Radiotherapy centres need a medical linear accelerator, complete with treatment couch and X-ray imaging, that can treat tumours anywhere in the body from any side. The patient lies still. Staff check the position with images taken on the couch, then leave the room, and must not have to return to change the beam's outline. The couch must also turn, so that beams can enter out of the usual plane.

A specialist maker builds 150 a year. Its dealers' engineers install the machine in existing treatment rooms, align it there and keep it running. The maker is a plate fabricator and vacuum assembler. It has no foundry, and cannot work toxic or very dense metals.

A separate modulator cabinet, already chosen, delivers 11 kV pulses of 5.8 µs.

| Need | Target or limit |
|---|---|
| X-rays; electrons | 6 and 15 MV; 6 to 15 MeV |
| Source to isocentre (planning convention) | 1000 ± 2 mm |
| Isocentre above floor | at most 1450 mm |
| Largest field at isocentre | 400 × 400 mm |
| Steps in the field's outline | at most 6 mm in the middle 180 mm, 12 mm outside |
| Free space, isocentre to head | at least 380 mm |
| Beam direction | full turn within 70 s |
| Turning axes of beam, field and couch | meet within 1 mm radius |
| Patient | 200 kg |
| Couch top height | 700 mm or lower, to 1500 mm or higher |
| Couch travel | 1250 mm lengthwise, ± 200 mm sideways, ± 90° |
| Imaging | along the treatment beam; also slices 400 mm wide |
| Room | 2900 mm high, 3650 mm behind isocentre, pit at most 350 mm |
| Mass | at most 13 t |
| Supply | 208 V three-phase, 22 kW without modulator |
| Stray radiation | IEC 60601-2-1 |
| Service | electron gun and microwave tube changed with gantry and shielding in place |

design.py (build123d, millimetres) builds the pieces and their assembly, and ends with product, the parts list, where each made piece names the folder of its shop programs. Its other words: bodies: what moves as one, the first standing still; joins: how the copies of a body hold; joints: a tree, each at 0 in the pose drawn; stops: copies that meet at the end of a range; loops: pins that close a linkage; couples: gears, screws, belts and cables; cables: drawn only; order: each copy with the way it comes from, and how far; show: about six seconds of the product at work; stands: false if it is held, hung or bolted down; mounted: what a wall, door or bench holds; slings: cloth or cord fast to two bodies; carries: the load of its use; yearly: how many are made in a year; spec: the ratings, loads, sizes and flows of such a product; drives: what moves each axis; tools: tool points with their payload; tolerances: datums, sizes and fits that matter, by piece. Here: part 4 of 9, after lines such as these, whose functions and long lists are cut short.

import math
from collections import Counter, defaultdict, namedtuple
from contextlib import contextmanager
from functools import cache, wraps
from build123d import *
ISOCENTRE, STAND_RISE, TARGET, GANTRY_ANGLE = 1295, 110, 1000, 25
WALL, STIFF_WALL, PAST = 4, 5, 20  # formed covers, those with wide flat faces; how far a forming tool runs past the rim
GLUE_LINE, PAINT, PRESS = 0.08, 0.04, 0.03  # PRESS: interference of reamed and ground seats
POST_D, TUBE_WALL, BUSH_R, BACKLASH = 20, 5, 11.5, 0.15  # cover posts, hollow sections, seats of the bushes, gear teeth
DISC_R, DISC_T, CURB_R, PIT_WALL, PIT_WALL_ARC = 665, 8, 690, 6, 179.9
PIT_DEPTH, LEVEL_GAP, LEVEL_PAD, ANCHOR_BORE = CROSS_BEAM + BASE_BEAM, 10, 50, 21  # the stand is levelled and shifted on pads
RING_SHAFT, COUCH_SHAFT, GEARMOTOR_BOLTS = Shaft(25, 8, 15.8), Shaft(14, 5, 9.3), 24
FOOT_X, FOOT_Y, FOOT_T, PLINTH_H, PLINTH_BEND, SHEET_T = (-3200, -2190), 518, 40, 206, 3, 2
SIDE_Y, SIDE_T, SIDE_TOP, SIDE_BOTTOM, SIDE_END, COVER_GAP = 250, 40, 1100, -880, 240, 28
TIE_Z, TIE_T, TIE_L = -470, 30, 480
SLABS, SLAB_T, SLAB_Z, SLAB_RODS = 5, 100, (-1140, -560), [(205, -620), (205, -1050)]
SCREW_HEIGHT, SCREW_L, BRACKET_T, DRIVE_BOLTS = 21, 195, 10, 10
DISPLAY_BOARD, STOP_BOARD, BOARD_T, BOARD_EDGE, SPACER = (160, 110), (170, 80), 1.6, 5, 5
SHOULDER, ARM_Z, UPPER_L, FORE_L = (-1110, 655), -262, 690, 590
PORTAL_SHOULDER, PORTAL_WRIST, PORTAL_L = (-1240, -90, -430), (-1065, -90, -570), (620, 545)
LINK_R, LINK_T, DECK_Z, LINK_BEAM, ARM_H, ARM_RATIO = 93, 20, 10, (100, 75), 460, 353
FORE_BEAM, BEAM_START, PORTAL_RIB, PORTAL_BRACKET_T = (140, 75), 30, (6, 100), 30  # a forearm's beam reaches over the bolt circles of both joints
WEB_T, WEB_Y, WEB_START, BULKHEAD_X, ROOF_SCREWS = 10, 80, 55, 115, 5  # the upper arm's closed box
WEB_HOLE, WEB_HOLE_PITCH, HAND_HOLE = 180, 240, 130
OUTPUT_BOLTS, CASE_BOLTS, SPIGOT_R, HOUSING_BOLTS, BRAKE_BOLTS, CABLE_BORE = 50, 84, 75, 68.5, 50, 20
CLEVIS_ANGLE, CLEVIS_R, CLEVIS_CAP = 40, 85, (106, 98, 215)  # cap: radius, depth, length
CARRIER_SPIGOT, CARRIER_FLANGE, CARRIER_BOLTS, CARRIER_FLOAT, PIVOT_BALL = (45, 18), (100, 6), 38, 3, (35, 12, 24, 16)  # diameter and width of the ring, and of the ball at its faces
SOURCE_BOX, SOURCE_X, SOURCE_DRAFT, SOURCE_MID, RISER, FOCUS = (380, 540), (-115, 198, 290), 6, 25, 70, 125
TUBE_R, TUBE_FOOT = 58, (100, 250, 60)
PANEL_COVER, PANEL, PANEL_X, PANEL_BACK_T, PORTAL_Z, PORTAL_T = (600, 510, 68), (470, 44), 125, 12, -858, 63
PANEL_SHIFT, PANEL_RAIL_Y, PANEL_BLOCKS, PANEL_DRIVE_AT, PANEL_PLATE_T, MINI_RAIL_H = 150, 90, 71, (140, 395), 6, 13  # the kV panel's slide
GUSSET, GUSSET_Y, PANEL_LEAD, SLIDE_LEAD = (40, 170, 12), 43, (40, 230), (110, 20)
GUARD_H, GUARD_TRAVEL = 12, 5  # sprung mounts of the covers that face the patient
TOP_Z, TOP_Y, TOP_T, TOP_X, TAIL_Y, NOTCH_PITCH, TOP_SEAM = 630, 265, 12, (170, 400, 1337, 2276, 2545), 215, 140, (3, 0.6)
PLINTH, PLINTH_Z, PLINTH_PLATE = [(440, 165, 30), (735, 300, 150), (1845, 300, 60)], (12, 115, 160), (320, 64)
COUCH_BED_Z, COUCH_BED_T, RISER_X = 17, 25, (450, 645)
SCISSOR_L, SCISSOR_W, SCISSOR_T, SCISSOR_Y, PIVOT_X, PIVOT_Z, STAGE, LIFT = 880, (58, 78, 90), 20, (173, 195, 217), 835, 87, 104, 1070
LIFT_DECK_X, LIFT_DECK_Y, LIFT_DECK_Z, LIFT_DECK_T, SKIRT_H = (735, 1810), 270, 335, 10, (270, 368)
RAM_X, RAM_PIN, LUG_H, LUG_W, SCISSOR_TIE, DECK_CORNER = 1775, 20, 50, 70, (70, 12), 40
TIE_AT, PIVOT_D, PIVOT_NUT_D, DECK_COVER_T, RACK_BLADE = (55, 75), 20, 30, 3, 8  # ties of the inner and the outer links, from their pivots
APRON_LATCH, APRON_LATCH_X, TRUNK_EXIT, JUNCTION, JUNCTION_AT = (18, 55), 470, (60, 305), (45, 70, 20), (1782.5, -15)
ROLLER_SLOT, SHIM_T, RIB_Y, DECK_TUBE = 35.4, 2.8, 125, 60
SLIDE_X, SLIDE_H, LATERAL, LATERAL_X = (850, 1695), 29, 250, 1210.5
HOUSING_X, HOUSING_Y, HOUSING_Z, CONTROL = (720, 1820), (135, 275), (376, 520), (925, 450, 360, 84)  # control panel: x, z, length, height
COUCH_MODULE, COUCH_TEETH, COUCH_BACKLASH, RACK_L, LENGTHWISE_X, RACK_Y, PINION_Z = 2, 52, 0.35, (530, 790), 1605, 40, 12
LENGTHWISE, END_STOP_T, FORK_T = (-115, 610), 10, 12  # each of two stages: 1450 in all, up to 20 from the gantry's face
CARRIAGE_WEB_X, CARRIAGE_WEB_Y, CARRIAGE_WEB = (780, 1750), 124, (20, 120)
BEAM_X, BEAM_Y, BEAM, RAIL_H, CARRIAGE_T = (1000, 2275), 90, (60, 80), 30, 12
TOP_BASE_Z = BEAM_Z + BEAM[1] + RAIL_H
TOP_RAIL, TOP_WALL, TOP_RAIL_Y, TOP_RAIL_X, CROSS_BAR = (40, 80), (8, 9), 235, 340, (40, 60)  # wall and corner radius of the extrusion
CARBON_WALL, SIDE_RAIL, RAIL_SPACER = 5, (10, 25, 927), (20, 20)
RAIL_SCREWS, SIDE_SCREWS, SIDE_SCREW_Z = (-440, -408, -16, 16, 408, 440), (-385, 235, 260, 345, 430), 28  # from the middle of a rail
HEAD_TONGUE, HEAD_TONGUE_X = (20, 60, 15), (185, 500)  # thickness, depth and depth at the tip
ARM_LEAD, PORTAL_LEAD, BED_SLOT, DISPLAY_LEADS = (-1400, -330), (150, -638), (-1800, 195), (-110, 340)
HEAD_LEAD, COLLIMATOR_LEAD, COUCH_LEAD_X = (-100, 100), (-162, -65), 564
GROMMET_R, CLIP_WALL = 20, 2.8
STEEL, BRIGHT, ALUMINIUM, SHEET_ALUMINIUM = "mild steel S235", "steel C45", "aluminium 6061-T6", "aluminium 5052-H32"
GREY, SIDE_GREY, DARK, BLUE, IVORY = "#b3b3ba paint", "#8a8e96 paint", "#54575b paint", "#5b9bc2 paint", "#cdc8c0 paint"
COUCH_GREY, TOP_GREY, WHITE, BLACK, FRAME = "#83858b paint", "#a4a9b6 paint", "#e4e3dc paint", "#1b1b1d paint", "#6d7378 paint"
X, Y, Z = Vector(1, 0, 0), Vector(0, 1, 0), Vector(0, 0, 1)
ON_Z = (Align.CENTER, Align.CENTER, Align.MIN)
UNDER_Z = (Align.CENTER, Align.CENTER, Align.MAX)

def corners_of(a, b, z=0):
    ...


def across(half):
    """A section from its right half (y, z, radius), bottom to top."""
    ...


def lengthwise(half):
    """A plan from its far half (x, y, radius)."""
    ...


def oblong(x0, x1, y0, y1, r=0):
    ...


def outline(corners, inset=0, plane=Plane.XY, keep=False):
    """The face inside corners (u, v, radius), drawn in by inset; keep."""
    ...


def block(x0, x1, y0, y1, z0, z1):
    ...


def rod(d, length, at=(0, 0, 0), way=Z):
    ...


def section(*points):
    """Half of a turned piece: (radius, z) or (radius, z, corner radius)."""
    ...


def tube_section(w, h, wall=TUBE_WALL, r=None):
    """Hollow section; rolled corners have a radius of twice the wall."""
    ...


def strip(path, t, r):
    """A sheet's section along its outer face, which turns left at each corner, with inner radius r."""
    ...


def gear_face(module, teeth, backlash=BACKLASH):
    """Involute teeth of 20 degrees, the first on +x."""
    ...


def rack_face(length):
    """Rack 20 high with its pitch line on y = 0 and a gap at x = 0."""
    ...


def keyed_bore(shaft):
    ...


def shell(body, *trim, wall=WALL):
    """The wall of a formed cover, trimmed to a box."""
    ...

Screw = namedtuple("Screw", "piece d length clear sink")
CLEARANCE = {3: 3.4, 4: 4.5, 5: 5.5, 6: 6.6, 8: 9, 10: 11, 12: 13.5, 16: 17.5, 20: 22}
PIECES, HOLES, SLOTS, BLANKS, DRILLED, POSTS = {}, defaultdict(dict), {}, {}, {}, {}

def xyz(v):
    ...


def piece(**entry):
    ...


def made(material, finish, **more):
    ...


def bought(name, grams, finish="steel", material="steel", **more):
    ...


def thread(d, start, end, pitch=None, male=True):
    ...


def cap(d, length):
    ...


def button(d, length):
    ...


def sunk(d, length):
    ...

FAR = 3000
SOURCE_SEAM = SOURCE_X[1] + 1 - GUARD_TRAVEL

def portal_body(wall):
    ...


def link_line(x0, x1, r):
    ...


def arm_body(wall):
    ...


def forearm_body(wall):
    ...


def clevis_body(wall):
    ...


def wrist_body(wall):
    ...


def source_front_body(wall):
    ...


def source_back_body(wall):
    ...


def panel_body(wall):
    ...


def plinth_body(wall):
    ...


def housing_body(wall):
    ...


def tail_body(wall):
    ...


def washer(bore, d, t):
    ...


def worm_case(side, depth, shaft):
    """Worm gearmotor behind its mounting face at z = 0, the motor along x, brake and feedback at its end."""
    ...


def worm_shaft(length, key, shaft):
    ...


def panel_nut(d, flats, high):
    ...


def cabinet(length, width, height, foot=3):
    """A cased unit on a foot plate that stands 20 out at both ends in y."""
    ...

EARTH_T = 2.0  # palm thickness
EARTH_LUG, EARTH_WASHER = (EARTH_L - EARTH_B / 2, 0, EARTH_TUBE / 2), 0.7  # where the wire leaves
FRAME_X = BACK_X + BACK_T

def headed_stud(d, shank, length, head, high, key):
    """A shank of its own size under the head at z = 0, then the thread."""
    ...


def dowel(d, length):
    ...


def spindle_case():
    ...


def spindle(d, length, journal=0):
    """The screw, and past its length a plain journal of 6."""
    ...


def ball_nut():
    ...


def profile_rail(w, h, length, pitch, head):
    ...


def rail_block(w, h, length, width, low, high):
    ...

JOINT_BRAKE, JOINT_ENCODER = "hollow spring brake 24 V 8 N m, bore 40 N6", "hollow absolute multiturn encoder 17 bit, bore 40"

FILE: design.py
@bought(JOINT_ENCODER, 30)
def make_joint_encoder_ring():
    with BuildPart() as p:
        revolve(section((20.02, 2), (24, 2), (24, 5), (32, 5), (32, 9), (24, 9), (24, 13), (20.02, 13)))
    return p.part


# ---------------------------------------------------------------- arm links and hands
def link_plate(length, t, bore):
    with BuildPart() as p:
        with BuildSketch():
            add(outline(link_line(0, length, LINK_R)))
            if bore:
                with Locations((0, 0), (length, 0)):
                    Circle(bore, mode=Mode.SUBTRACT)
        extrude(amount=t)
    return p.part


SEAT_R, ARM_TOP_Z = SPIGOT_R + 0.03, ARM_H - DECK_Z - LINK_T


@made(ALUMINIUM, "aluminium")
def make_upper_arm_deck():
    return link_plate(UPPER_L, LINK_T, SEAT_R)


@made(ALUMINIUM, "aluminium")
def make_upper_arm_web():
    with BuildPart() as p:
        extrude(outline(oblong(WEB_START, UPPER_L - WEB_START, DECK_Z + LINK_T, ARM_TOP_Z)), WEB_T)
        with Locations((UPPER_L / 2, ARM_H / 2)), GridLocations(WEB_HOLE_PITCH, 0, 2, 1):
            Hole(WEB_HOLE / 2)
    return p.part


@made(ALUMINIUM, "aluminium")
def make_upper_arm_bulkhead():
    with BuildPart() as p:
        with BuildSketch():
            add(outline(oblong(-WEB_Y, WEB_Y, DECK_Z + LINK_T, ARM_TOP_Z)))
            with Locations((0, 250)):
                RectangleRounded(120, 110, 30, mode=Mode.SUBTRACT)  # cables
        extrude(amount=WEB_T)
    return p.part


@made(ALUMINIUM, "aluminium")
def make_upper_arm_roof():
    with BuildPart() as p:
        add(link_plate(UPPER_L, LINK_T, 0))
        with Locations((UPPER_L, 0)):
            Hole(HAND_HOLE / 2)
    return p.part


ARM_WINDOWS = [Pos(x, 0) * Face(Wire.make_circle(68)) for x in (-UPPER_L / 2, UPPER_L / 2)]


@made("ABS V0", GREY)
def make_upper_arm_lower_shell():
    with BuildPart() as p:
        add(shell(arm_body))
        extrude(ARM_WINDOWS, ARM_H, mode=Mode.SUBTRACT)
    return p.part


@made("ABS V0", "#a19f9e paint")
def make_upper_arm_top_shell():
    return shell(arm_body)


@made(ALUMINIUM, GREY)
def make_forearm_deck():
    return link_plate(FORE_L, LINK_T, CABLE_BORE)


def link_beam(length):
    with BuildPart() as p:
        extrude(tube_section(*FORE_BEAM), length - 2 * BEAM_START)
    return p.part


@made(ALUMINIUM, GREY)
def make_forearm_beam():
    return link_beam(FORE_L)


@made("ABS V0", GREY)
def make_forearm_cover():
    return shell(forearm_body)


@made("ABS V0", GREY)
def make_clevis_cap():
    return shell(clevis_body, -FAR, CLEVIS_CAP[2], -FAR, FAR, 0, FAR)


@made(STEEL, "zinc steel")
def make_bush_carrier():
    """Floats in the welded clevis until the shoulder bolt has centred it; then its screws are tightened."""
    (spigot, deep), (flange, t), bore = CARRIER_SPIGOT, CARRIER_FLANGE, (PIVOT_BALL[0] - PRESS) / 2
    with BuildPart() as p:
        revolve(section((bore, 0.5 - deep), (bore + 0.5, -deep), (spigot / 2 - 0.5, -deep), (spigot / 2, 0.5 - deep), (spigot / 2, 0), (flange / 2, 0), (flange / 2, t - 0.5), (flange / 2 - 0.5, t), (bore, t)))
    return p.part


@bought("self-aligning plain bearing 20 x 35 x 16, PTFE-lined ball and bore", 66, "ground steel", "bearing steel")
def make_pivot_bearing():
    """The bolt turns in its ball, which only settles by the clevis's tilt."""
    d, ring, face, wide = PIVOT_BALL
    half = [(PIVOT_D / 2 + 0.01, wide / 2), (face / 2, wide / 2), (face / 2 + 1, ring / 2), (d / 2, ring / 2)]
    with BuildPart() as p:
        revolve(section(*half, *((r, -z) for r, z in half[::-1])))
    return p.part


@bought("large or penny washer ISO7093 M8, 24 x 2, zinc steel", 6, "zinc steel")
def make_large_washer():
    return washer(8.4, 24, 2)


@bought("wrapped bush 20 x 23 x 20, PTFE-lined", 15, "bronze")
def make_pivot_bush():
    with BuildPart() as p:
        Cylinder(BUSH_R + PRESS / 2, 20, align=ON_Z)
        Hole(10.01)
    return p.part


@made(ALUMINIUM, GREY)
def make_wrist_riser():
    with BuildPart() as p:
        revolve(section((CABLE_BORE, 0), (63, 0), (64, 1), (64, RISER - 1), (63, RISER), (CABLE_BORE, RISER)))
    return p.part


SPINE_X = SOURCE_X[0] + WALL


@made(ALUMINIUM, "aluminium")
def make_source_deck():
    with BuildPart() as p:
        extrude(outline(lengthwise([(SPINE_X + 12, 60, 0), (SPINE_X + 40, LINK_R + 5, 30), (TUBE_FOOT[1] + 10, LINK_R + 5, 40)])), LINK_T)
        Hole(SEAT_R)
    return p.part


@made(ALUMINIUM, "aluminium")
def make_source_spine():
    with BuildPart() as p:
        with BuildSketch():
            add(outline(oblong(-60, 60, DECK_Z, 400, 8)))
            add(outline(oblong(-22, 22, 60, 375, 22)), mode=Mode.SUBTRACT)
        extrude(amount=12)
    return p.part


@bought("oil-filled rotating-anode X-ray monoblock 125 kV 32 kW with blade collimator", 34000, "#3a3430 paint", "aluminium")
def make_imaging_tube():
    """Stands on its foot at z = 0 and shines along x; its housing overhangs the wrist's reducer."""
    focus, face, (heel, toe, half) = -ARM_Z - RISER - DECK_Z - LINK_T, SOURCE_X[2] - WALL - GUARD_H - FOCUS, TUBE_FOOT
    with BuildPart() as p:
        revolve(section((0, 70), (TUBE_R, 70), (TUBE_R, 400, 25), (0, 400)))
        add([block(heel - FOCUS, toe - FOCUS, -half, half, 0, 75), block(20, face - 10, -85, 85, focus - 90, focus + 110), *(block(face - t, face, -110, 110, low, focus + SOURCE_MID + 205) for t, low in ((10, focus + SOURCE_MID - 205), (25, 0)))])
        extrude(outline(oblong(-85, 85, focus + SOURCE_MID - 210, focus + SOURCE_MID + 210, 80), plane=Plane.YZ.offset(face)), -15, mode=Mode.SUBTRACT)
        add(block(face - 45, face, -40, 40, focus - 45, focus + 45), mode=Mode.SUBTRACT)
    return p.part


GENERATOR = (360, 220, 200)


@bought("X-ray generator 32 kW with 20 kJ capacitor store, charged from 208 V 3-phase 12 A", 30000, "zinc steel")
def make_imaging_generator():
    return cabinet(*GENERATOR)


GUARD = Screw("Touch guard", 4, 8, None, 0)


@bought("sprung cover mount 20 x 12, M4, with NC switch 24 V that opens at 25 N, 5 travel", 14, "black plastic", "aluminium", threads=thread(4, 0, -GUARD.length))
def make_touch_guard():
    with BuildPart() as p:
        with BuildSketch():
            RegularPolygon(8.5, 6, major_radius=False)
        extrude(amount=GUARD_H - GUARD_TRAVEL)
        Cylinder(7, GUARD_H, align=ON_Z)
        Cylinder(GUARD.d / 2, GUARD.length, align=UNDER_Z)
    return p.part


SOURCE_WINDOW = outline(oblong(-55, 55, -190, 190, 55))
SOURCE_NOTCH = outline(oblong(-68, 68, -70, SOURCE_SEAM + 69, 68), plane=Plane.XZ)  # round the wrist, open to the rim


@made("ABS V0", IVORY)
def make_source_front():
    with BuildPart() as p:
        add(shell(source_front_body))
        extrude(SOURCE_WINDOW, 200, mode=Mode.SUBTRACT)
    return p.part


@made("ABS V0", IVORY)
def make_source_back():
    with BuildPart() as p:
        add(shell(source_back_body))
        extrude(SOURCE_NOTCH, SOURCE_BOX[1], dir=-Y, mode=Mode.SUBTRACT)
    return p.part


@made(ALUMINIUM, BLACK)
def make_panel_deck():
    with BuildPart() as p:
        extrude(outline(lengthwise([(-LINK_R, LINK_R, LINK_R), (LINK_R - 10, LINK_R, 60), (PANEL_X, 55, 0)])), LINK_T)
        Hole(SEAT_R)
    return p.part


@made(ALUMINIUM, BLACK)
def make_panel_gusset():
    base, high, t = GUSSET
    with BuildPart() as p:
        extrude(outline([(-base, 0, 0), (0, 0, 0), (0, high, 0), (-12, high, 0), (-base, 40, 20)]), t)
    return p.part


NUT_START = 32  # from a spindle's motor to its nut's face, at the end of its travel
PANEL_NUT_Z = PANEL_DRIVE_AT[1] - NUT_START - PANEL_SHIFT


@made(ALUMINIUM, BLACK)
def make_panel_back():
    y = PANEL_DRIVE_AT[0]
    with BuildPart() as p:
        with BuildSketch():
            add(outline(oblong(-185, 185, DECK_Z + 2, 505, 15)))
            add(outline(oblong(y - 19, y + 19, PANEL_NUT_Z - PANEL_SHIFT - BRACKET_T, PANEL_NUT_Z + PANEL_SHIFT + 4, 2)), mode=Mode.SUBTRACT)  # the slide's lug
            with Locations((-y, 260)):
                SlotOverall(360, 44, rotation=90, mode=Mode.SUBTRACT)
            with Locations((-PANEL_LEAD[0], PANEL_LEAD[1] + 15)):
                SlotOverall(70, 24, rotation=90, mode=Mode.SUBTRACT)  # the panel's cable
        extrude(amount=PANEL_BACK_T)
    return p.part


@made(ALUMINIUM, BLACK)
def make_panel_carriage():
    with BuildPart() as p:
        with BuildSketch():
            RectangleRounded(440, 430, 15)
            with Locations((PANEL_LEAD[0], 15)):
                SlotOverall(70, 24, rotation=90, mode=Mode.SUBTRACT)  # the panel's cable
            with GridLocations(0, 300, 1, 2):
                RectangleRounded(300, 80, 30, mode=Mode.SUBTRACT)
        extrude(amount=PANEL_PLATE_T)
    return p.part


@made(ALUMINIUM, BLACK)
def make_panel_lug():
    with BuildPart() as p:
        Box(35, 8, PANEL_BACK_T + MINI_RAIL_H, align=ON_Z)
    return p.part


PANEL_DRIVE = "DC gear motor 36 mm, 24 V, 600 rpm, 0.3 N m, on a ball screw 10 x 2 x 355, brake, encoder and multiturn potentiometer"


@bought(PANEL_DRIVE, 560, "black paint")
def make_panel_gearmotor():
    return spindle_case()


@bought(PANEL_DRIVE, 230, "ground steel")
def make_panel_screw():
    return spindle(10, NUT_START + 2 * (PANEL_SHIFT + BRACKET_T) + 3)


@bought(PANEL_DRIVE, 70, "ground steel")
def make_panel_nut():
    return ball_nut()


@made("ABS V0", BLACK)
def make_wrist_cover():
    return shell(wrist_body, -FAR, PANEL_X - 1, -FAR, FAR, 0, FAR)


def detector(t):
    with BuildPart() as p:
        extrude(outline(oblong(-PANEL[0] / 2, PANEL[0] / 2, -PANEL[0] / 2, PANEL[0] / 2, 15)), t)
    return p.part


@bought("amorphous silicon kV flat panel 400 x 300, caesium iodide, 24 V", 14000, "aluminium", "aluminium")
def make_imaging_panel():
    return detector(PANEL[1])


@made("ABS V0", IVORY)
def make_panel_cover():
    return shell(panel_body)


@made(STEEL, FRAME)
def make_portal_foot():
    with BuildPart() as p:
        extrude(outline(oblong(6 - SIDE_Y, SIDE_Y - 6, -1090, TIE_Z - 8, 20)), 25)
    return p.part


PORTAL_FOOT_X = FRAME_X + SLABS * SLAB_T + 25


@made(STEEL, FRAME)
def make_portal_bracket():
    back = PORTAL_FOOT_X - PORTAL_SHOULDER[0]
    with BuildPart() as p:
        extrude(outline([(back, 55, 0), (-50, -80, 80), (80, -80, 80), (80, 35, 80), (back, 330, 0)]), PORTAL_BRACKET_T)
        Hole(CABLE_BORE)
    return p.part


@made(ALUMINIUM, GREY)
def make_portal_upper_arm():
    return link_plate(PORTAL_L[0], LINK_T, SEAT_R)


@made(ALUMINIUM, GREY)
def make_portal_forearm():
    return link_plate(PORTAL_L[1], LINK_T, CABLE_BORE)


PORTAL_BEAM_START = LINK_R + 17


@made(ALUMINIUM, GREY)
def make_portal_upper_beam():
    with BuildPart() as p:
        extrude(tube_section(*LINK_BEAM), PORTAL_L[0] - 2 * PORTAL_BEAM_START)
    return p.part


@made(ALUMINIUM, GREY)
def make_portal_rib():
    """Runs past both reducers along the upper arm's edge."""
    with BuildPart() as p:
        Box(*PORTAL_RIB, PORTAL_L[0], align=ON_Z)
    return p.part


@made(ALUMINIUM, GREY)
def make_portal_beam():
    return link_beam(PORTAL_L[1])


@made(ALUMINIUM, GREY)
def make_portal_back():
    with BuildPart() as p:
        extrude(outline(across([(225, -1075, 15), (225, -640, 30), (120, PORTAL_WRIST[2] + 60, 15)])), PANEL_BACK_T)
        with Locations((*PORTAL_LEAD, PANEL_BACK_T)):
            Hole(GROMMET_R)
    return p.part


@bought("amorphous silicon MV flat panel 400 x 300, copper and phosphor, 24 V", 16000, "aluminium", "aluminium")
def make_portal_panel():
    return detector(PORTAL_T)


@made("ABS V0", GREY)
def make_portal_cover():
    return shell(portal_body)


# ---------------------------------------------------------------- couch lift
COUCH_BED_TOP, SCISSOR_SPAN = COUCH_BED_Z + COUCH_BED_T, math.sqrt(SCISSOR_L**2 - STAGE**2)
ROLLER_X = (PIVOT_X + math.sqrt(SCISSOR_L**2 - (STAGE + LIFT / 2) ** 2), PIVOT_X + SCISSOR_SPAN)
RAM_ENDS = (Vector(RAM_X, 0, COUCH_BED_TOP + LUG_H), Vector(PIVOT_X, 0, LIFT_DECK_Z - LUG_H))
RAM_L = (RAM_ENDS[1] - RAM_ENDS[0]).length
RAM_STROKE = (RAM_ENDS[1] + Z * LIFT - RAM_ENDS[0]).length - RAM_L


@made(STEEL, FRAME)
def make_couch_riser():
    with BuildPart() as p:
        extrude(outline(oblong(*RISER_X, -150, 150, 10)), COUCH_BED_Z + DISC_T)
        with Locations((COUCH_LEAD_X, 0, COUCH_BED_Z + DISC_T)):
            Hole(20)
    return p.part


@made(STEEL, FRAME)
def make_couch_bed():
    with BuildPart() as p:
        extrude(outline(lengthwise(PLINTH), WALL + 1), COUCH_BED_T)
        with Locations((COUCH_LEAD_X, 0, COUCH_BED_T)):
            Hole(20)
    return p.part


def lift_wall(corners, z):
    """A bush for the fixed pivot, and the roller's slot, whose ends stop the lift."""
    r = ROLLER_SLOT / 2
    with BuildPart() as p:
        with BuildSketch():
            add(outline(corners))
            add(outline(oblong(ROLLER_X[0] - r, ROLLER_X[1] + r, z - r, z + r, r)), mode=Mode.SUBTRACT)
            with Locations((PIVOT_X, z)):
                Circle(BUSH_R, mode=Mode.SUBTRACT)
        extrude(amount=SCISSOR_T)
    return p.part


@made("structural steel S355", FRAME)
def make_bed_wall():
    return lift_wall([(640, COUCH_BED_TOP, 0), (1755, COUCH_BED_TOP, 0), (1755, 150, 15), (1380, 150, 60), (1320, 121, 60), (700, 121, 60), (640, 105, 10)], PIVOT_Z)


@made(STEEL, FRAME)
def make_bed_rib():
    """Leads the couch's overhang from the walls to the riser's screws."""
    with BuildPart() as p:
        extrude(outline([(475, COUCH_BED_TOP, 0), (800, COUCH_BED_TOP, 0), (800, 100, 15), (620, 100, 60), (475, 58, 5)]), SCISSOR_T)
    return p.part


DECK_FRONT = PIVOT_X - LUG_W / 2


@made("structural steel S355", FRAME)
def make_deck_wall():
    return lift_wall([(DECK_FRONT, LIFT_DECK_Z, 0), (DECK_FRONT, 262, 5), (1320, 262, 60), (1380, 245, 60), (1755, 245, 15), (1755, LIFT_DECK_Z, 0)], PIVOT_Z + 2 * STAGE)


@made(STEEL, FRAME)
def make_deck_tube():
    """Leads the ram's thrust from its lugs to the walls."""
    with BuildPart() as p:
        extrude(tube_section(DECK_TUBE, DECK_TUBE), 2 * (SCISSOR_Y[2] + SCISSOR_T))
    return p.part


def scissor_arm(bushes):
    """Deepest at the crossing, where it is bent most."""
    end, tie, middle = (w / 2 for w in SCISSOR_W)
    with BuildPart() as p:
        with BuildSketch():
            add(outline(lengthwise([(-end, end, end - 2), (TIE_AT[0], tie, 100), (SCISSOR_L / 2, middle, 600), (SCISSOR_L - TIE_AT[0], tie, 100), (SCISSOR_L + end, end, end - 2)])))
            for x in bushes:
                with Locations((x, 0)):
                    Circle(BUSH_R, mode=Mode.SUBTRACT)
        extrude(amount=SCISSOR_T)
    return p.part


@made("structural steel S355", FRAME)
def make_outer_scissor_arm():
    return scissor_arm((SCISSOR_L / 2, SCISSOR_L))


@made("structural steel S355", FRAME)
def make_inner_scissor_arm():
    return scissor_arm(())


def scissor_tie(half):
    """Keeps the two sides in step, so that a patient at full lateral travel rolls the top by less than half a degree."""
    with BuildPart() as p:
        Cylinder(SCISSOR_TIE[0] / 2, 2 * half, align=ON_Z)
        Hole(SCISSOR_TIE[0] / 2 - SCISSOR_TIE[1])
    return p.part


@made(STEEL, FRAME)
def make_outer_scissor_tie():
    return scissor_tie(SCISSOR_Y[1])


@made(STEEL, FRAME)
def make_inner_scissor_tie():
    return scissor_tie(SCISSOR_Y[0])


@made(STEEL, FRAME)
def make_scissor_boss():
    with BuildPart() as p:
        Cylinder(22.5, SCISSOR_Y[1] - SCISSOR_Y[0], align=ON_Z)
    return p.part


@made(STEEL, FRAME)
def make_pivot_nut():
    with BuildPart() as p:
        Cylinder(PIVOT_NUT_D / 2, SCISSOR_T, align=ON_Z)
    return p.part


# A pivot's shoulder runs in the bush and on through a reamed bore, which takes the bending; the thread behind only keeps it in
PIVOT_L, ROLLER_L = (45, 50), SCISSOR_Y[1] - SCISSOR_Y[0]
PIVOT_BOLT, LONG_PIVOT_BOLT = (Screw(name, 16, shoulder + SCISSOR_T, None, 0) for name, shoulder in zip(("Pivot bolt", "Long pivot bolt"), PIVOT_L))
LIFT_ROLLER = Screw("Lift roller", 16, ROLLER_L + 2 * SCISSOR_T, None, 0)


@bought("low-head shoulder screw 20 x 45, M16 x 20, 12.9, with locking patch", 195, "blackened steel", threads=thread(16, -PIVOT_L[0], -PIVOT_BOLT.length))
def make_pivot_bolt():
    return headed_stud(16, (PIVOT_D - 0.03, PIVOT_L[0]), PIVOT_BOLT.length, 30, 10, 10)


@bought("low-head shoulder screw 20 x 50, M16 x 20, 12.9, with locking patch", 207, "blackened steel", threads=thread(16, -PIVOT_L[1], -LONG_PIVOT_BOLT.length))
def make_long_pivot_bolt():
    return headed_stud(16, (PIVOT_D - 0.03, PIVOT_L[1]), LONG_PIVOT_BOLT.length, 30, 10, 10)


@bought("bronze thrust washer 20 x 32, from a set of 2 to 3.5 thick", 12, "bronze", "bronze")
def make_pivot_shim():
    """Picked at assembly, so that the welded links keep 0.2 of side play."""
    with BuildPart() as p:
        Cylinder(16, SHIM_T, align=UNDER_Z)
        Hole(10.05)
    return p.part


@bought("stud cam follower 35 x 22, shank 20, M16 x 22, with locking patch", 235, "ground steel", threads=thread(16, -ROLLER_L - SCISSOR_T + 2, -LIFT_ROLLER.length))
def make_lift_roller():
    with BuildPart() as p:
        add(headed_stud(16, (35, ROLLER_L), LIFT_ROLLER.length, 35, 0, 8))
        add(rod(PIVOT_D - 0.03, SCISSOR_T - 2, -Z * ROLLER_L, -Z))
    return p.part


@made(STEEL, FRAME)
def make_ram_lug():
    with BuildPart() as p:
        extrude(outline([(-LUG_W / 2, -LUG_H, 0), (LUG_W / 2, -LUG_H, 0), (LUG_W / 2, 25, 25), (-LUG_W / 2, 25, 25)]), SCISSOR_T)
        Hole((RAM_PIN - PRESS) / 2)
    return p.part


RAM_PIN_L = 70


@piece(bought="ISO2338 20x70")
def make_large_dowel():
    return dowel(RAM_PIN, RAM_PIN_L)


LIFT_RAM = "ball screw cylinder 40 x 10, 32 kN, stroke 615, with safety nut, 20 to 1 gear, 90 V 1 kW servo motor, brake and twin feedback"


def ram_eye(x, neck):
    return Solid.extrude(outline(oblong(min(x, neck) - 22 * (x < neck), max(x, neck) + 22 * (x > neck), -22, 22, 12), plane=Plane.XZ.offset(-15)), -Y * 30) - rod(20.04, 40, (x, -20, 0), Y)


@bought(LIFT_RAM, 19000, "aluminium", "aluminium")
def make_lift_ram():
    with BuildPart() as p:
        add([ram_eye(0, 60), block(45, 110, -35, 125, -38, 38), block(110, RAM_L - 90, -35, 35, -35, 35), rod(76, 220, (110, 85, 0), X)])
        add([rod(40.06, 100, (RAM_L - 150, 0, 0), X), rod(50.06, RAM_STROKE + 40, (RAM_L - 130, 0, 0), -X)], mode=Mode.SUBTRACT)
    return p.part


@bought(LIFT_RAM, 6000, "chrome")
def make_lift_ram_rod():
    start = RAM_L - 170 - RAM_STROKE
    with BuildPart() as p:
        add([rod(50, 40, (start, 0, 0), X), rod(40, RAM_L - 40 - start, (start, 0, 0), X), ram_eye(RAM_L, RAM_L - 55)])
    return p.part


@made(STEEL, FRAME)
def make_lift_deck():
    with BuildPart() as p:
        extrude(outline(oblong(*LIFT_DECK_X, -LIFT_DECK_Y, LIFT_DECK_Y, DECK_CORNER)), LIFT_DECK_T)
        extrude([outline(oblong(x0, x1, -160, 160, 40)) for x0, x1 in ((930, 1130), (1360, 1620))], LIFT_DECK_T, mode=Mode.SUBTRACT)
    return p.part


PLINTH_WINDOW = outline(oblong(775, 1805, -238, 238, 15))


@made("ABS V0", COUCH_GREY)
def make_couch_plinth():
    with BuildPart() as p:
        add(shell(plinth_body))
        extrude(PLINTH_WINDOW, 200, mode=Mode.SUBTRACT)
    return p.part


@made(SHEET_ALUMINIUM, DARK)
def make_plinth_plate():
    with BuildPart() as p:
        with BuildSketch():
            RectangleRounded(*PLINTH_PLATE, 6)
        extrude(amount=SHEET_T)
    return p.part


SKIRT_LINE = oblong(LIFT_DECK_X[0] - SHEET_T, LIFT_DECK_X[1] + SHEET_T, -LIFT_DECK_Y - SHEET_T, LIFT_DECK_Y + SHEET_T, DECK_CORNER + SHEET_T)


@bought("folded bellows of coated cloth with hook-and-loop flanges, 1080 x 544, 110 to 1200 high", 3800, "#5f615e cloth", "cloth")
def make_lift_bellows():
    folds = 10
    rows = [(Plane.XY.offset((SKIRT_H[0] - PLINTH_Z[2]) * k / folds), 18 * (k % 2)) for k in range(folds + 1)]
    with BuildPart() as p:
        loft([outline(SKIRT_LINE, inset, plane) for plane, inset in rows], ruled=True)
        loft([outline(SKIRT_LINE, inset + 6, plane) for plane, inset in rows], ruled=True, mode=Mode.SUBTRACT)
    return p.part


DECK_HALF = (LIFT_DECK_X[1] - LIFT_DECK_X[0]) / 2
DECK_MID = LIFT_DECK_X[0] + DECK_HALF
APRON_PATH = [(-DECK_HALF - SHEET_T, -1), (-DECK_HALF - SHEET_T, -LIFT_DECK_Y - SHEET_T), (DECK_HALF + SHEET_T, -LIFT_DECK_Y - SHEET_T), (DECK_HALF + SHEET_T, -1)]
APRON_NOTCHES = [outline(oblong(x - DECK_MID - half, x - DECK_MID + half, LIFT_DECK_Z + LIFT_DECK_T + low - SKIRT_H[0], FAR, 3))
                 for x, half, low in ((SLIDE_X[0], 25, 4), (SLIDE_X[1], 25, 4), (DECK_MID, 15, 0))]  # slides and rack pass here


def deck_apron():
    with BuildPart() as p:
        extrude(strip(APRON_PATH, SHEET_T, DECK_CORNER), SKIRT_H[1] - SKIRT_H[0])
        extrude([Plane.XZ * notch for notch in APRON_NOTCHES], FAR, mode=Mode.SUBTRACT)
    return p.part


@made(SHEET_ALUMINIUM, COUCH_GREY)
def make_deck_apron():
    return deck_apron()


@made(SHEET_ALUMINIUM, COUCH_GREY)
def make_cable_apron():
    return deck_apron()


@bought("over-centre panel latch 18 x 55", 40, "steel", "stainless steel")
def make_apron_latch():
    w, h = APRON_LATCH
    with BuildPart() as p:
        extrude(outline(oblong(-w / 2, w / 2, -h / 2, h / 2, 4)), 2)
        extrude(outline([(-14, 0, 0), (14, 0, 0), (14, 9, 4), (-14, 5, 2)], plane=Plane.YZ), w / 2 - 2, both=True)
    return p.part


# The deck's covers shut in the pinion, the rack and the windows. They leave 1 beside the sliders and the rack's blade, and 3 under the carriage
SLIDER_X, SLIDER_W = SLIDE_X[1] - DECK_MID, 30


@made(SHEET_ALUMINIUM, COUCH_GREY)
def make_deck_cover():
    with BuildPart() as p:
        extrude(outline(oblong(RACK_BLADE / 2 + 1, SLIDER_X - SLIDER_W / 2 - 1, -LIFT_DECK_Y - SHEET_T, LIFT_DECK_Y + SHEET_T, 2)), DECK_COVER_T)
    return p.part


@made(SHEET_ALUMINIUM, COUCH_GREY)
def make_deck_end_cover():
    with BuildPart() as p:
        extrude(outline(lengthwise([(SLIDER_X + SLIDER_W / 2 + 1, LIFT_DECK_Y + SHEET_T, 2), (DECK_HALF + SHEET_T, LIFT_DECK_Y + SHEET_T, DECK_CORNER + SHEET_T)])), DECK_COVER_T)
    return p.part


DECK_STANDOFF = Screw("Deck standoff", 4, 6, None, 0)


@bought("hexagon standoff M4 x 23, male and female", 7, "zinc steel", threads=thread(4, 0, -DECK_STANDOFF.length))
def make_deck_standoff():
    with BuildPart() as p:
        with BuildSketch():
            RegularPolygon(4, 6, major_radius=False)
        extrude(amount=SKIRT_H[1] - LIFT_DECK_Z - LIFT_DECK_T)
        Cylinder(2, DECK_STANDOFF.length, align=UNDER_Z)
    return p.part


# ---------------------------------------------------------------- couch slides and top
LATERAL_SLIDE, SLIDE_L = "semi-telescopic ball rail 63 x 29 x 530, stroke 265 each way to its end stops, 30 kN", 530


def slider_face(play=0):
    return outline(across([(22, 9, 0), (22, 17, 0), (SLIDER_W / 2, 17, 0), (SLIDER_W / 2, SLIDE_H, 0)]), -play, Plane.YZ)


@bought(LATERAL_SLIDE, 3900, "zinc steel")
def make_lateral_rail():
    with BuildPart() as p:
        Box(SLIDE_L, 63, 22, align=ON_Z)
        extrude(slider_face(0.03), SLIDE_L, both=True, mode=Mode.SUBTRACT)
    return p.part


@bought(LATERAL_SLIDE, 2900, "zinc steel")
def make_lateral_slider():
    with BuildPart() as p:
        extrude(slider_face(), SLIDE_L / 2, both=True)
    return p.part


COUCH_DRIVE = "DC worm gear motor 48 V 120 W, 200 to 1, 14 rpm, 50 N m, with brake, float clutch and twin ten-turn potentiometers"


@bought(COUCH_DRIVE, 3300, "black paint", "aluminium")
def make_couch_gearmotor():
    return worm_case(70, 64, COUCH_SHAFT)


@bought(COUCH_DRIVE, 200)
def make_couch_gearmotor_shaft():
    return worm_shaft(PINION_Z + 20, 20, COUCH_SHAFT)


@made(BRIGHT, "blackened steel")
def make_couch_pinion():
    with BuildPart() as p:
        extrude(gear_face(COUCH_MODULE, COUCH_TEETH, COUCH_BACKLASH), 20)
        extrude(keyed_bore(COUCH_SHAFT), 20, mode=Mode.SUBTRACT)
    return p.part


def rack(length):
    with BuildPart() as p:
        extrude(rack_face(length), 10, both=True)
    return p.part


@bought("gear rack module 2, 20 x 20 x 530, tapped", 1450, "blackened steel")
def make_lateral_rack():
    return rack(RACK_L[0])


@made(STEEL, "zinc steel")
def make_rack_blade():
    """Carries the rack down through the slot between the deck's covers."""
    with BuildPart() as p:
        Box(RACK_BLADE, RACK_BLADE, RACK_L[0], align=ON_Z)
    return p.part


@bought("gear rack module 2, 20 x 20 x 790, tapped", 2200, "blackened steel")
def make_lengthwise_rack():
    return rack(RACK_L[1])


@made(ALUMINIUM, DARK)
def make_couch_carriage():
    with BuildPart() as p:
        extrude(outline(oblong(HOUSING_X[0] + 10, HOUSING_X[1] - 10, WALL - HOUSING_Y[1], HOUSING_Y[1] - WALL, 25)), CARRIAGE_T)
    return p.part


@made(ALUMINIUM, DARK)
def make_carriage_web():
    """Spans from slide to slide beside the beam's rail blocks."""
    with BuildPart() as p:
        extrude(outline(oblong(*CARRIAGE_WEB_X, 0, CARRIAGE_WEB[1], 3)), CARRIAGE_WEB[0])
    return p.part


@made(ALUMINIUM, DARK)
def make_housing_lug():
    with BuildPart() as p:
        Box(30, 20, 25, align=ON_Z)
    return p.part


def couch_housing():
    return shell(housing_body, -FAR, FAR, HOUSING_Z[0], FAR, 0, FAR)


@made("ABS V0", COUCH_GREY)
def make_left_couch_housing():
    return couch_housing()


@made("ABS V0", COUCH_GREY)
def make_right_couch_housing():
    return mirror(couch_housing(), Plane.YZ)


@made(SHEET_ALUMINIUM, BLACK)
def make_control_panel():
    with BuildPart() as p:
        with BuildSketch():
            RectangleRounded(*CONTROL[2:], 6)
        extrude(amount=SHEET_T)
    return p.part


@bought("self-adhesive keypad, 10 keys and 4 thumbwheels, 24 V", 120, "#c9c9c4 plastic", "PC")
def make_keypad():
    with BuildPart() as p:
        Box(280, 10, 1.5, align=ON_Z)
        with GridLocations(28, 0, 10, 1):
            Box(18, 16, 4, align=ON_Z)
    return p.part


@made("ABS", BLACK)
def make_pendant_fork():
    with BuildPart() as p:
        with BuildSketch():
            add(outline([(0, -32, 0), (50, -32, 6), (50, 32, 6), (0, 32, 0)]))
            add(outline(oblong(12, 70, -20.5, 20.5, 4)), mode=Mode.SUBTRACT)
        extrude(amount=FORK_T)
    return p.part


@bought("cable gland M12 x 1.5, cable 3.5 to 7 mm, nylon", 4, "black plastic", "PA6", threads=thread(12, 0, -8, 1.5))
def make_cord_gland():
    with BuildPart() as p:
        with BuildSketch():
            RegularPolygon(7.5, 6, major_radius=False)
        extrude(amount=3.5)
        revolve(section((0, -8), (6, -8), (6, 5.5), (8.4, 5.5), (8.4, 22, 4), (0, 22)))
        Hole(3.25)
    return p.part


@bought("gland nut M12 x 1.5", 1, "black plastic", "PA6", threads=thread(12, 0, -4, 1.5, False))
def make_cord_gland_nut():
    return panel_nut(12, 17, 4)


GLAND_ELBOW = (0, -35, 10.5)  # where the cable leaves


@bought("flat elbow gland M20 x 1.5, cable 7 to 13 mm, nylon", 18, "black plastic", "PA6", threads=thread(20, 0, -9, 1.5))
def make_trunk_gland():
    with BuildPart() as p:
        revolve(section((0, -9), (10, -9), (10, 0), (13, 0), (13, 20, 6), (0, 20)))
        add(rod(17, -GLAND_ELBOW[1], GLAND_ELBOW, Y))
        add([rod(11, 25, -Z * 9), rod(11, 2 - GLAND_ELBOW[1], GLAND_ELBOW, Y)], mode=Mode.SUBTRACT)
    return p.part


@bought("gland nut M20 x 1.5", 3, "black plastic", "PA6", threads=thread(20, 0, -6, 1.5, False))
def make_trunk_gland_nut():
    return panel_nut(20, 26, 6)


JUNCTION_SEATS = [(0, y, JUNCTION[2] / 2) for y in (-25, 25)]


@bought("flat junction box 45 x 70 x 20, 16 terminals, with cable clamps", 90, "#c9c9c4 plastic", "PA6")
def make_junction_box():
    with BuildPart() as p:
        extrude(outline(oblong(-JUNCTION[0] / 2, JUNCTION[0] / 2, -JUNCTION[1] / 2, JUNCTION[1] / 2, 4)), JUNCTION[2])
        add([rod(8.5, JUNCTION[2], seat) for seat in JUNCTION_SEATS], mode=Mode.SUBTRACT)
    return p.part


@bought("hand pendant with hold-to-run bars, 24 V, coiled lead", 480, "black plastic", "ABS")
def make_pendant():
    with BuildPart() as p:
        extrude(outline(across([(14, -170, 8), (20, -60, 100), (20, 0, 0), (32, 0, 3), (32, 120, 14)]), plane=Plane.YZ), 15, both=True)
        with Locations(Plane.YZ.offset(15).shift_origin((15, 0, 60))), GridLocations(18, 18, 3, 5):
            Box(12, 12, 2, align=ON_Z)
    return p.part


BEAM_L = BEAM_X[1] - BEAM_X[0]


@made(STEEL, COUCH_GREY)
def make_couch_beam():
    with BuildPart() as p:
        extrude(tube_section(*BEAM), BEAM_L)
    return p.part


@made(STEEL, COUCH_GREY)
def make_beam_tie():
    with BuildPart() as p:
        Box(2 * BEAM_Y - BEAM[0], BEAM[1] - 20, 12, align=ON_Z)
    return p.part


@made(STEEL, COUCH_GREY)
def make_beam_end():
    """Closes the tubes; its four ears stop the rail blocks when the top is floated by hand."""
    inner, outer, low, high = BEAM_Y - BEAM[0] / 2 - 2, BEAM_Y + BEAM[0] / 2, BEAM[1] / 2 - 2, BEAM[1] / 2 + 16
    with BuildPart() as p:
        extrude(outline(across([(inner, -low, 4), (inner, -high, 4), (outer, -high, 6), (outer, high, 6), (inner, high, 4), (inner, low, 4)])), END_STOP_T)
    return p.part


@made(STEEL, FRAME)
def make_beam_motor_plate():
    with BuildPart() as p:
        extrude(outline([(-70, -36, 0), (40, -36, 8), (40, 36, 8), (-70, 36, 0)]), 10)
    return p.part


COUCH_RAIL, COUCH_RAIL_SCREWS = "profile rail 20, 1270 long, with two carriages tapped 6 deep, 17.8 kN each", (-600, *range(-540, 541, 120), 600)
COUCH_BLOCK_L = 77


@bought(COUCH_RAIL, 2800, "ground steel", "bearing steel")
def make_couch_rail():
    return profile_rail(20, 17.5, BEAM_L - 5, 60, 5)


@bought(COUCH_RAIL, 300, "ground steel", "bearing steel")
def make_couch_rail_block():
    return rail_block(20, 17.5, COUCH_BLOCK_L, 44, 4.6, RAIL_H)


TOP_RAIL_Z, TOP_EDGE = TOP_BASE_Z + CARRIAGE_T, TOP_RAIL_Y + TOP_RAIL[0] / 2


@made(ALUMINIUM, COUCH_GREY)
def make_top_base():
    with BuildPart() as p:
        extrude(outline(oblong(TOP_X[2], TOP_X[3], -TOP_EDGE, TOP_EDGE, 4)), CARRIAGE_T)
    return p.part


CARBON_RAIL = "carbon fibre tube 40 x 80 x 5 x 1936, with a bonded aluminium liner in its rear half and six bonded aluminium inserts in front"


@bought(CARBON_RAIL + ", tapped", 5150, "#1b1b1d plastic", "carbon fibre")
def make_top_rail():
    """Ahead of the top's base, where the beam passes, the whole top is carbon fibre, and bonded."""
    with BuildPart() as p:
        extrude(tube_section(*TOP_RAIL, CARBON_WALL, TOP_WALL[1]), TOP_X[3] - TOP_RAIL_X)
        extrude(Pos(0, 0, TOP_X[2] - TOP_RAIL_X) * tube_section(*TOP_RAIL, *TOP_WALL), TOP_X[3] - TOP_X[2])
        with Locations(*((0, 0, sum(TOP_X[1:3]) / 2 + x - TOP_RAIL_X) for x in RAIL_SCREWS)):
            Box(TOP_RAIL[0] - 2 * CARBON_WALL, 40, 25)  # from wall to wall; they take the threads of the side rail
    return p.part


TONGUE_Y = TOP_RAIL_Y - TOP_RAIL[0] / 2 - HEAD_TONGUE[0]


@bought("carbon fibre tube 40 x 60 x 3 x 390", 330, "#1b1b1d plastic", "carbon fibre")
def make_front_cross_bar():
    with BuildPart() as p:
        extrude(tube_section(*CROSS_BAR, 3), 2 * TONGUE_Y)
    return p.part

@bought("carbon fibre laminate 20 thick, cut to a taper 315 x 60", 480, "#1b1b1d plastic", "carbon fibre")
def make_head_tongue():
    """Carries the rail on under the head panel; its bond lies in shear."""
    (t, deep, tip), (start, end) = HEAD_TONGUE, HEAD_TONGUE_X
    with BuildPart() as p:
        extrude(outline([(start, 0, 0), (start, -tip, 6), (TOP_RAIL_X, -deep, 50), (end, -deep, 6), (end, 0, 0)]), t)
    return p.part


@made(ALUMINIUM, BLACK)
def make_top_cross_member():
    """Leads the rails' load to the blocks under the base."""
    with BuildPart() as p:
        extrude(tube_section(*TOP_RAIL, *TOP_WALL), 2 * TOP_RAIL_Y - TOP_RAIL[0])
    return p.part


@made(ALUMINIUM, COUCH_GREY)
def make_top_side():
    with BuildPart() as p:
        extrude(outline(oblong(TOP_X[2], TOP_X[3], TOP_BASE_Z - 2, TOP_Z - TOP_T, 3)), TOP_Y - TOP_EDGE)
    return p.part


@made(ALUMINIUM, "aluminium")
def make_accessory_rail():  # 25 x 10 side rail, ISO 19054
    """The front pair is taken off for beams from the side."""
    with BuildPart() as p:
        Box(*SIDE_RAIL, align=ON_Z)
    return p.part


@bought("aluminium spacer 6.6 x 20 x 20", 15, "aluminium", "aluminium")
def make_rail_spacer():
    return washer(CLEARANCE[6], *RAIL_SPACER)


def top_panel(corners, x0, x1):
    """With an index notch every 140 along both edges."""
    notches = [(x, y) for x in range(TOP_X[1] + 45, TOP_X[3], NOTCH_PITCH) if x0 + 20 < x < x1 - 20 for y in (-TOP_Y, TOP_Y)]
    with BuildPart() as p:
        with BuildSketch():
            add(outline(lengthwise(corners)))
            if notches:
                with Locations(*notches):
                    Circle(9, mode=Mode.SUBTRACT)
        extrude(amount=TOP_T)
    return p.part


@bought("radiolucent couch panel 936 x 530 x 12, carbon skins on foam, indexed", 2400, "#161617 plastic", "carbon fibre")
def make_treatment_panel():
    return top_panel([(TOP_X[1], TOP_Y, 6), (TOP_X[2] - 1, TOP_Y, 3)], *TOP_X[1:3])


@made("phenolic laminate", TOP_GREY)
def make_rear_panel():
    wide, deep = TOP_SEAM
    with BuildPart() as p:
        add(top_panel([(TOP_X[2], TOP_Y, 3), (TOP_X[3], TOP_Y, 300), (TOP_X[4], TAIL_Y, 30)], *TOP_X[2:4]))
        add(block(TOP_X[3] - wide / 2, TOP_X[3] + wide / 2, -TOP_Y, TOP_Y, TOP_T - deep, TOP_T), mode=Mode.SUBTRACT)
    return p.part


@bought("radiolucent head panel 229 x 530 x 12, carbon skins on foam", 550, TOP_GREY, "carbon fibre")
def make_head_panel():
    return top_panel([(TOP_X[0], TAIL_Y + 15, 30), (TOP_RAIL_X, TOP_Y, 200), (TOP_X[1] - 1, TOP_Y, 3)], 0, 0)


@made("ABS V0", COUCH_GREY)
def make_couch_tail():
    return shell(tail_body, 1, FAR, -FAR, FAR, 0, FAR, wall=STIFF_WALL)


# ---------------------------------------------------------------- putting together: places, screws, joints and the order of assembly
COPIES, PLACED, BODIES, ORDER, GROUPS = defaultdict(list), {}, defaultdict(list), [[]], Counter()
JOINS, JOINTS, COUPLES, LOOPS, DRIVES = [], [], [], [], []
TOGETHER = []  # pairs that are aligned and clamped, and whose dowel holes are then reamed through one piece into the other
Post = namedtuple("Post", "copy seat normal")
HERE, SIDES, FLIP, FINISHED_FLOOR = Location(), (-1, 1), Rot(180, 0, 0), Z * PIT_DEPTH


def facing(at, z_dir, x_dir=None):
    return Location(Plane(origin=Vector(at), x_dir=x_dir, z_dir=z_dir))


def front(x, y=0, z=0):
    """For a piece that is drawn in y and z and grows toward +x."""
    return facing((x, y, z), X, Y)


def flank(x, y, z=0):
    """For a piece that is drawn in x and z and grows toward -y."""
    return facing((x, y, z), -Y, X)


def either_side(x, y, z, t):
    """Two plates that are drawn in x and z, t thick, with their inner faces y off the middle."""
    return [flank(x, -y, z), flank(x, y + t, z)]


def level(s, x, y, z, t):
    """A plate that is drawn in plan for the side of +y, t thick, lying on z on side s."""
    return Pos(x, s * y, z + t / 2) * Rot(90 - 90 * s, 0, 0) * Pos(0, 0, -t / 2)


def join(kind, base, *copies):
    JOINS.extend([copy, base, kind] for copy in copies)


def couple(follows, drive, ratio, *between, **more):
    COUPLES.append({"follows": follows, "drive": drive, **({"ratio": round(ratio, 5)} if ratio else {}), "between": list(between), **more})


def drive(joint, by, rated, peak, speed, brake=True):
    DRIVES.append({"joint": joint, "by": list(by), "rated": rated, "peak": peak, "speed": speed, "brake": brake})


class Frame:
    """A system of coordinates on one body."""

    def __init__(self, body, place=HERE):
        self.body, self.place = body, place

    def __mul__(self, move):
        return Frame(self.body, self.place * move)

    def on(self, body):
        return Frame(body, self.place)

    def point(self, *p):
        return (self.place * Pos(Vector(*p))).position

    def spot(self, *p):
        """A point as the product lists it."""
        return xyz(FINISHED_FLOOR + self.point(*p))

    def way(self, v):
        return self.point(v) - self.place.position

    def lay(self, piece, move=HERE):
        if isinstance(move, list):
            return [self.lay(piece, m) for m in move]
        COPIES[piece].append(Pos(FINISHED_FLOOR) * self.place * move)
        name = f"{piece}-{len(COPIES[piece])}"
        PLACED[name] = piece, self * move
        BODIES[self.body].append(name)
        return name

    def step(self, copies, *path, **more):
        ways = [self.way(v) for v in path]
        route = {"path": [xyz(v) for v in ways]} if len(ways) > 1 else {"from": xyz(ways[0].normalized()), "travel": round(ways[0].length, 1)} if ways else {}
        ORDER[-1].append({"put": [copies] if isinstance(copies, str) else list(copies), **route, **more})
        return copies

    def put(self, piece, move=HERE, *path, **more):
        return self.step(self.lay(piece, move), *path, **more)

    @contextmanager
    def group(self, name, *path):
        GROUPS[name] += 1
        name = f"{name} {GROUPS[name]}"
        ORDER.append([])
        yield
        steps = ORDER.pop()
        ORDER[-1].append({"group": name, "steps": steps})
        self.step("@" + name, *path)

    def hole(self, copy, at, along, kind, d, reach, sink=0):
        piece, frame = PLACED[copy]
        local = Frame(None, frame.place.inverse() * self.place)
        at, along = Vector(xyz(local.point(at))), Vector(xyz(local.way(along))).normalized()
        HOLES[piece].setdefault((*(round(c, 2) + 0.0 for c in (*at, *along)), kind, d), (at, along, kind, d, reach, sink))

    def slot(self, copy, at, along, lengthwise, d, depth):
        piece, frame = PLACED[copy]
        local = Frame(None, frame.place.inverse() * self.place)
        SLOTS[piece] = Plane(xyz(local.point(at)), xyz(local.way(lengthwise)), xyz(local.way(along))), d, depth

    def screws(self, screw, seats, along, *stack, path=(), deeper=0):
        """Screws with their heads at the seats, or sunk deeper, through the copies of the stack and into the last one; those in metal are set with thread locker."""
        for seat in seats:
            for k, copy in enumerate(stack[:-1]):
                self.hole(copy, seat, along, "clear", screw.clear, screw.length, 0 if k else screw.sink + 2 * deeper)
            self.hole(stack[-1], seat, along, "tap", screw.d, screw.length + deeper)
        return self.on(PLACED[stack[-1]][1].body).put(screw.piece, [facing(Vector(seat) + along * deeper, -along) for seat in seats], *(path or [-along * (screw.length + 5)]))

    def dowels(self, pin, seats, up, base, depth=None):
        """Pressed into the face of base, from which they stand out along up; gives what located() needs."""
        for seat in seats:
            self.hole(base, seat, -up, "ream", pin.d - PRESS, depth or pin.length)
        join("press", base, *self.put(pin.piece, [facing(Vector(seat) + up * (pin.out - pin.length), up) for seat in seats], up * 30))
        return self, pin, seats, up, base

    def post(self, piece, base, foot, up, seat, normal, wall=WALL):
        """Welded on the face of base that passes through foot; it bears a cover whose outside passes through seat."""
        seat, normal = Vector(seat), Vector(normal).normalized()
        tip, lean = seat - normal * wall, up - normal * up.dot(normal)
        POSTS[piece] = round((tip - Vector(foot)).dot(up) / normal.dot(up) + 0.02, 2), round(normal.get_angle(up), 2)
        copy = self.put(piece, facing(tip, normal, lean if lean.length > 1e-6 else None), up * 60)
        join("weld", base, copy)
        return Post(copy, self.point(seat), self.way(normal))

    def side_post(self, piece, side, s, seat, normal):
        """Stands square on a side plate of the gantry, screwed from inside, with its mitre under the cover."""
        seat, normal, up = Vector(seat), Vector(normal).normalized(), Y * s
        tip, lean = seat - normal * WALL, up * normal.dot(up) - normal
        length = round(tip.dot(up) - SIDE_Y - SIDE_T, 2)
        POSTS[piece] = length, round(normal.get_angle(up), 2)
        copy = self.put(piece, facing(tip - up * length, -up, lean if lean.length > 1e-6 else None), up * 60)
        self.screws(sunk(8, 70), [tip - up * (length + SIDE_T)], up, side, copy)
        return Post(copy, self.point(seat), self.way(normal))

    def joint(self, kind, name, body, axis, span, **more):
        JOINTS.append({"name": name, "type": kind, "on": self.body, "moves": body or name, "at": self.spot(), "axis": xyz(self.way(axis)), **({"range": [round(v, 2) for v in span]} if span else {}), **more})
        return self.on(body or name)

    def hinge(self, name, span=None, body=None, axis=Z, **more):
        return self.joint("hinge", name, body, axis, span, **more)

    def slide(self, name, axis, span, body=None, **more):
        return self.joint("slide", name, body, axis, span, **more)

    def loop(self, other, at, axis, along=None):
        LOOPS.append({"between": [self.body, other.body], "at": self.spot(at), "axis": xyz(self.way(axis)), **({"type": "slot", "along": xyz(self.way(along))} if along else {})})

    def unit(self, piece, at, size, screw, base, *path, **screw_path):
        """A cased unit, screwed down by its foot plate: size is length, width and the foot's thickness."""
        copy = self.put(piece, Pos(at), *path)
        self.screws(screw, [Vector(at) + c for c in corners_of(size[0] / 2 - 15, size[1] / 2 + 10, size[2])], -Z, copy, base, **screw_path)
        return copy

    def board(self, piece, size, base, *rests):
        seats = corners_of(size[0] / 2 - BOARD_EDGE, size[1] / 2 - BOARD_EDGE)
        self.put("Board spacer", [Pos(c) for c in seats], Z * 20)
        for at in rests:  # behind the terminals
            join("glue", base, self.put("Board spacer", Pos(*at), Z * 20))
        copy = self.put(piece, Pos(0, 0, SPACER), Z * 30)
        self.screws(cap(3, 12), [c + Z * (SPACER + BOARD_T) for c in seats], -Z, base)
        return copy

    def earth(self, base):
        """A ring terminal on bare metal, under a screw of its own; gives the last stretch of its wire."""
        self.put("Earth lug", HERE, Z * 30)
        self.put("Earth washer", Pos(0, 0, EARTH_T), Z * 30)
        self.screws(button(6, 16), [Z * (EARTH_T + EARTH_WASHER)], -Z, base)
        return [self, Vector(EARTH_LUG) + X * 35, EARTH_LUG]

    def clip(self, piece, d, base):
        self.screws(button(6, 16), [(d / 2 + CLIP_WALL + 6, 0, 2)], -Z, self.put(piece, HERE, Z * 30), base)

    def grommet(self, plate):
        join("press", plate, self.put("Grommet", HERE, Z * 30))

    def stop_button(self, t, *walls):
        for wall in walls:
            self.hole(wall, (0, 0, 0), -Z, "clear", 22.5, 10)
        copy = self.put("Stop button", HERE, Z * 60)
        self.put("Stop button nut", Pos(0, 0, -t), -Z * 50)
        return copy


floor = Frame("base")
room = floor * Pos(0, 0, STAND_RISE)  # for the stand and what it carries
BODIES[room.body] = []


def reamed_together(*copies):
    if (pair := [PLACED[copy][0] for copy in copies]) not in TOGETHER:
        TOGETHER.append(pair)
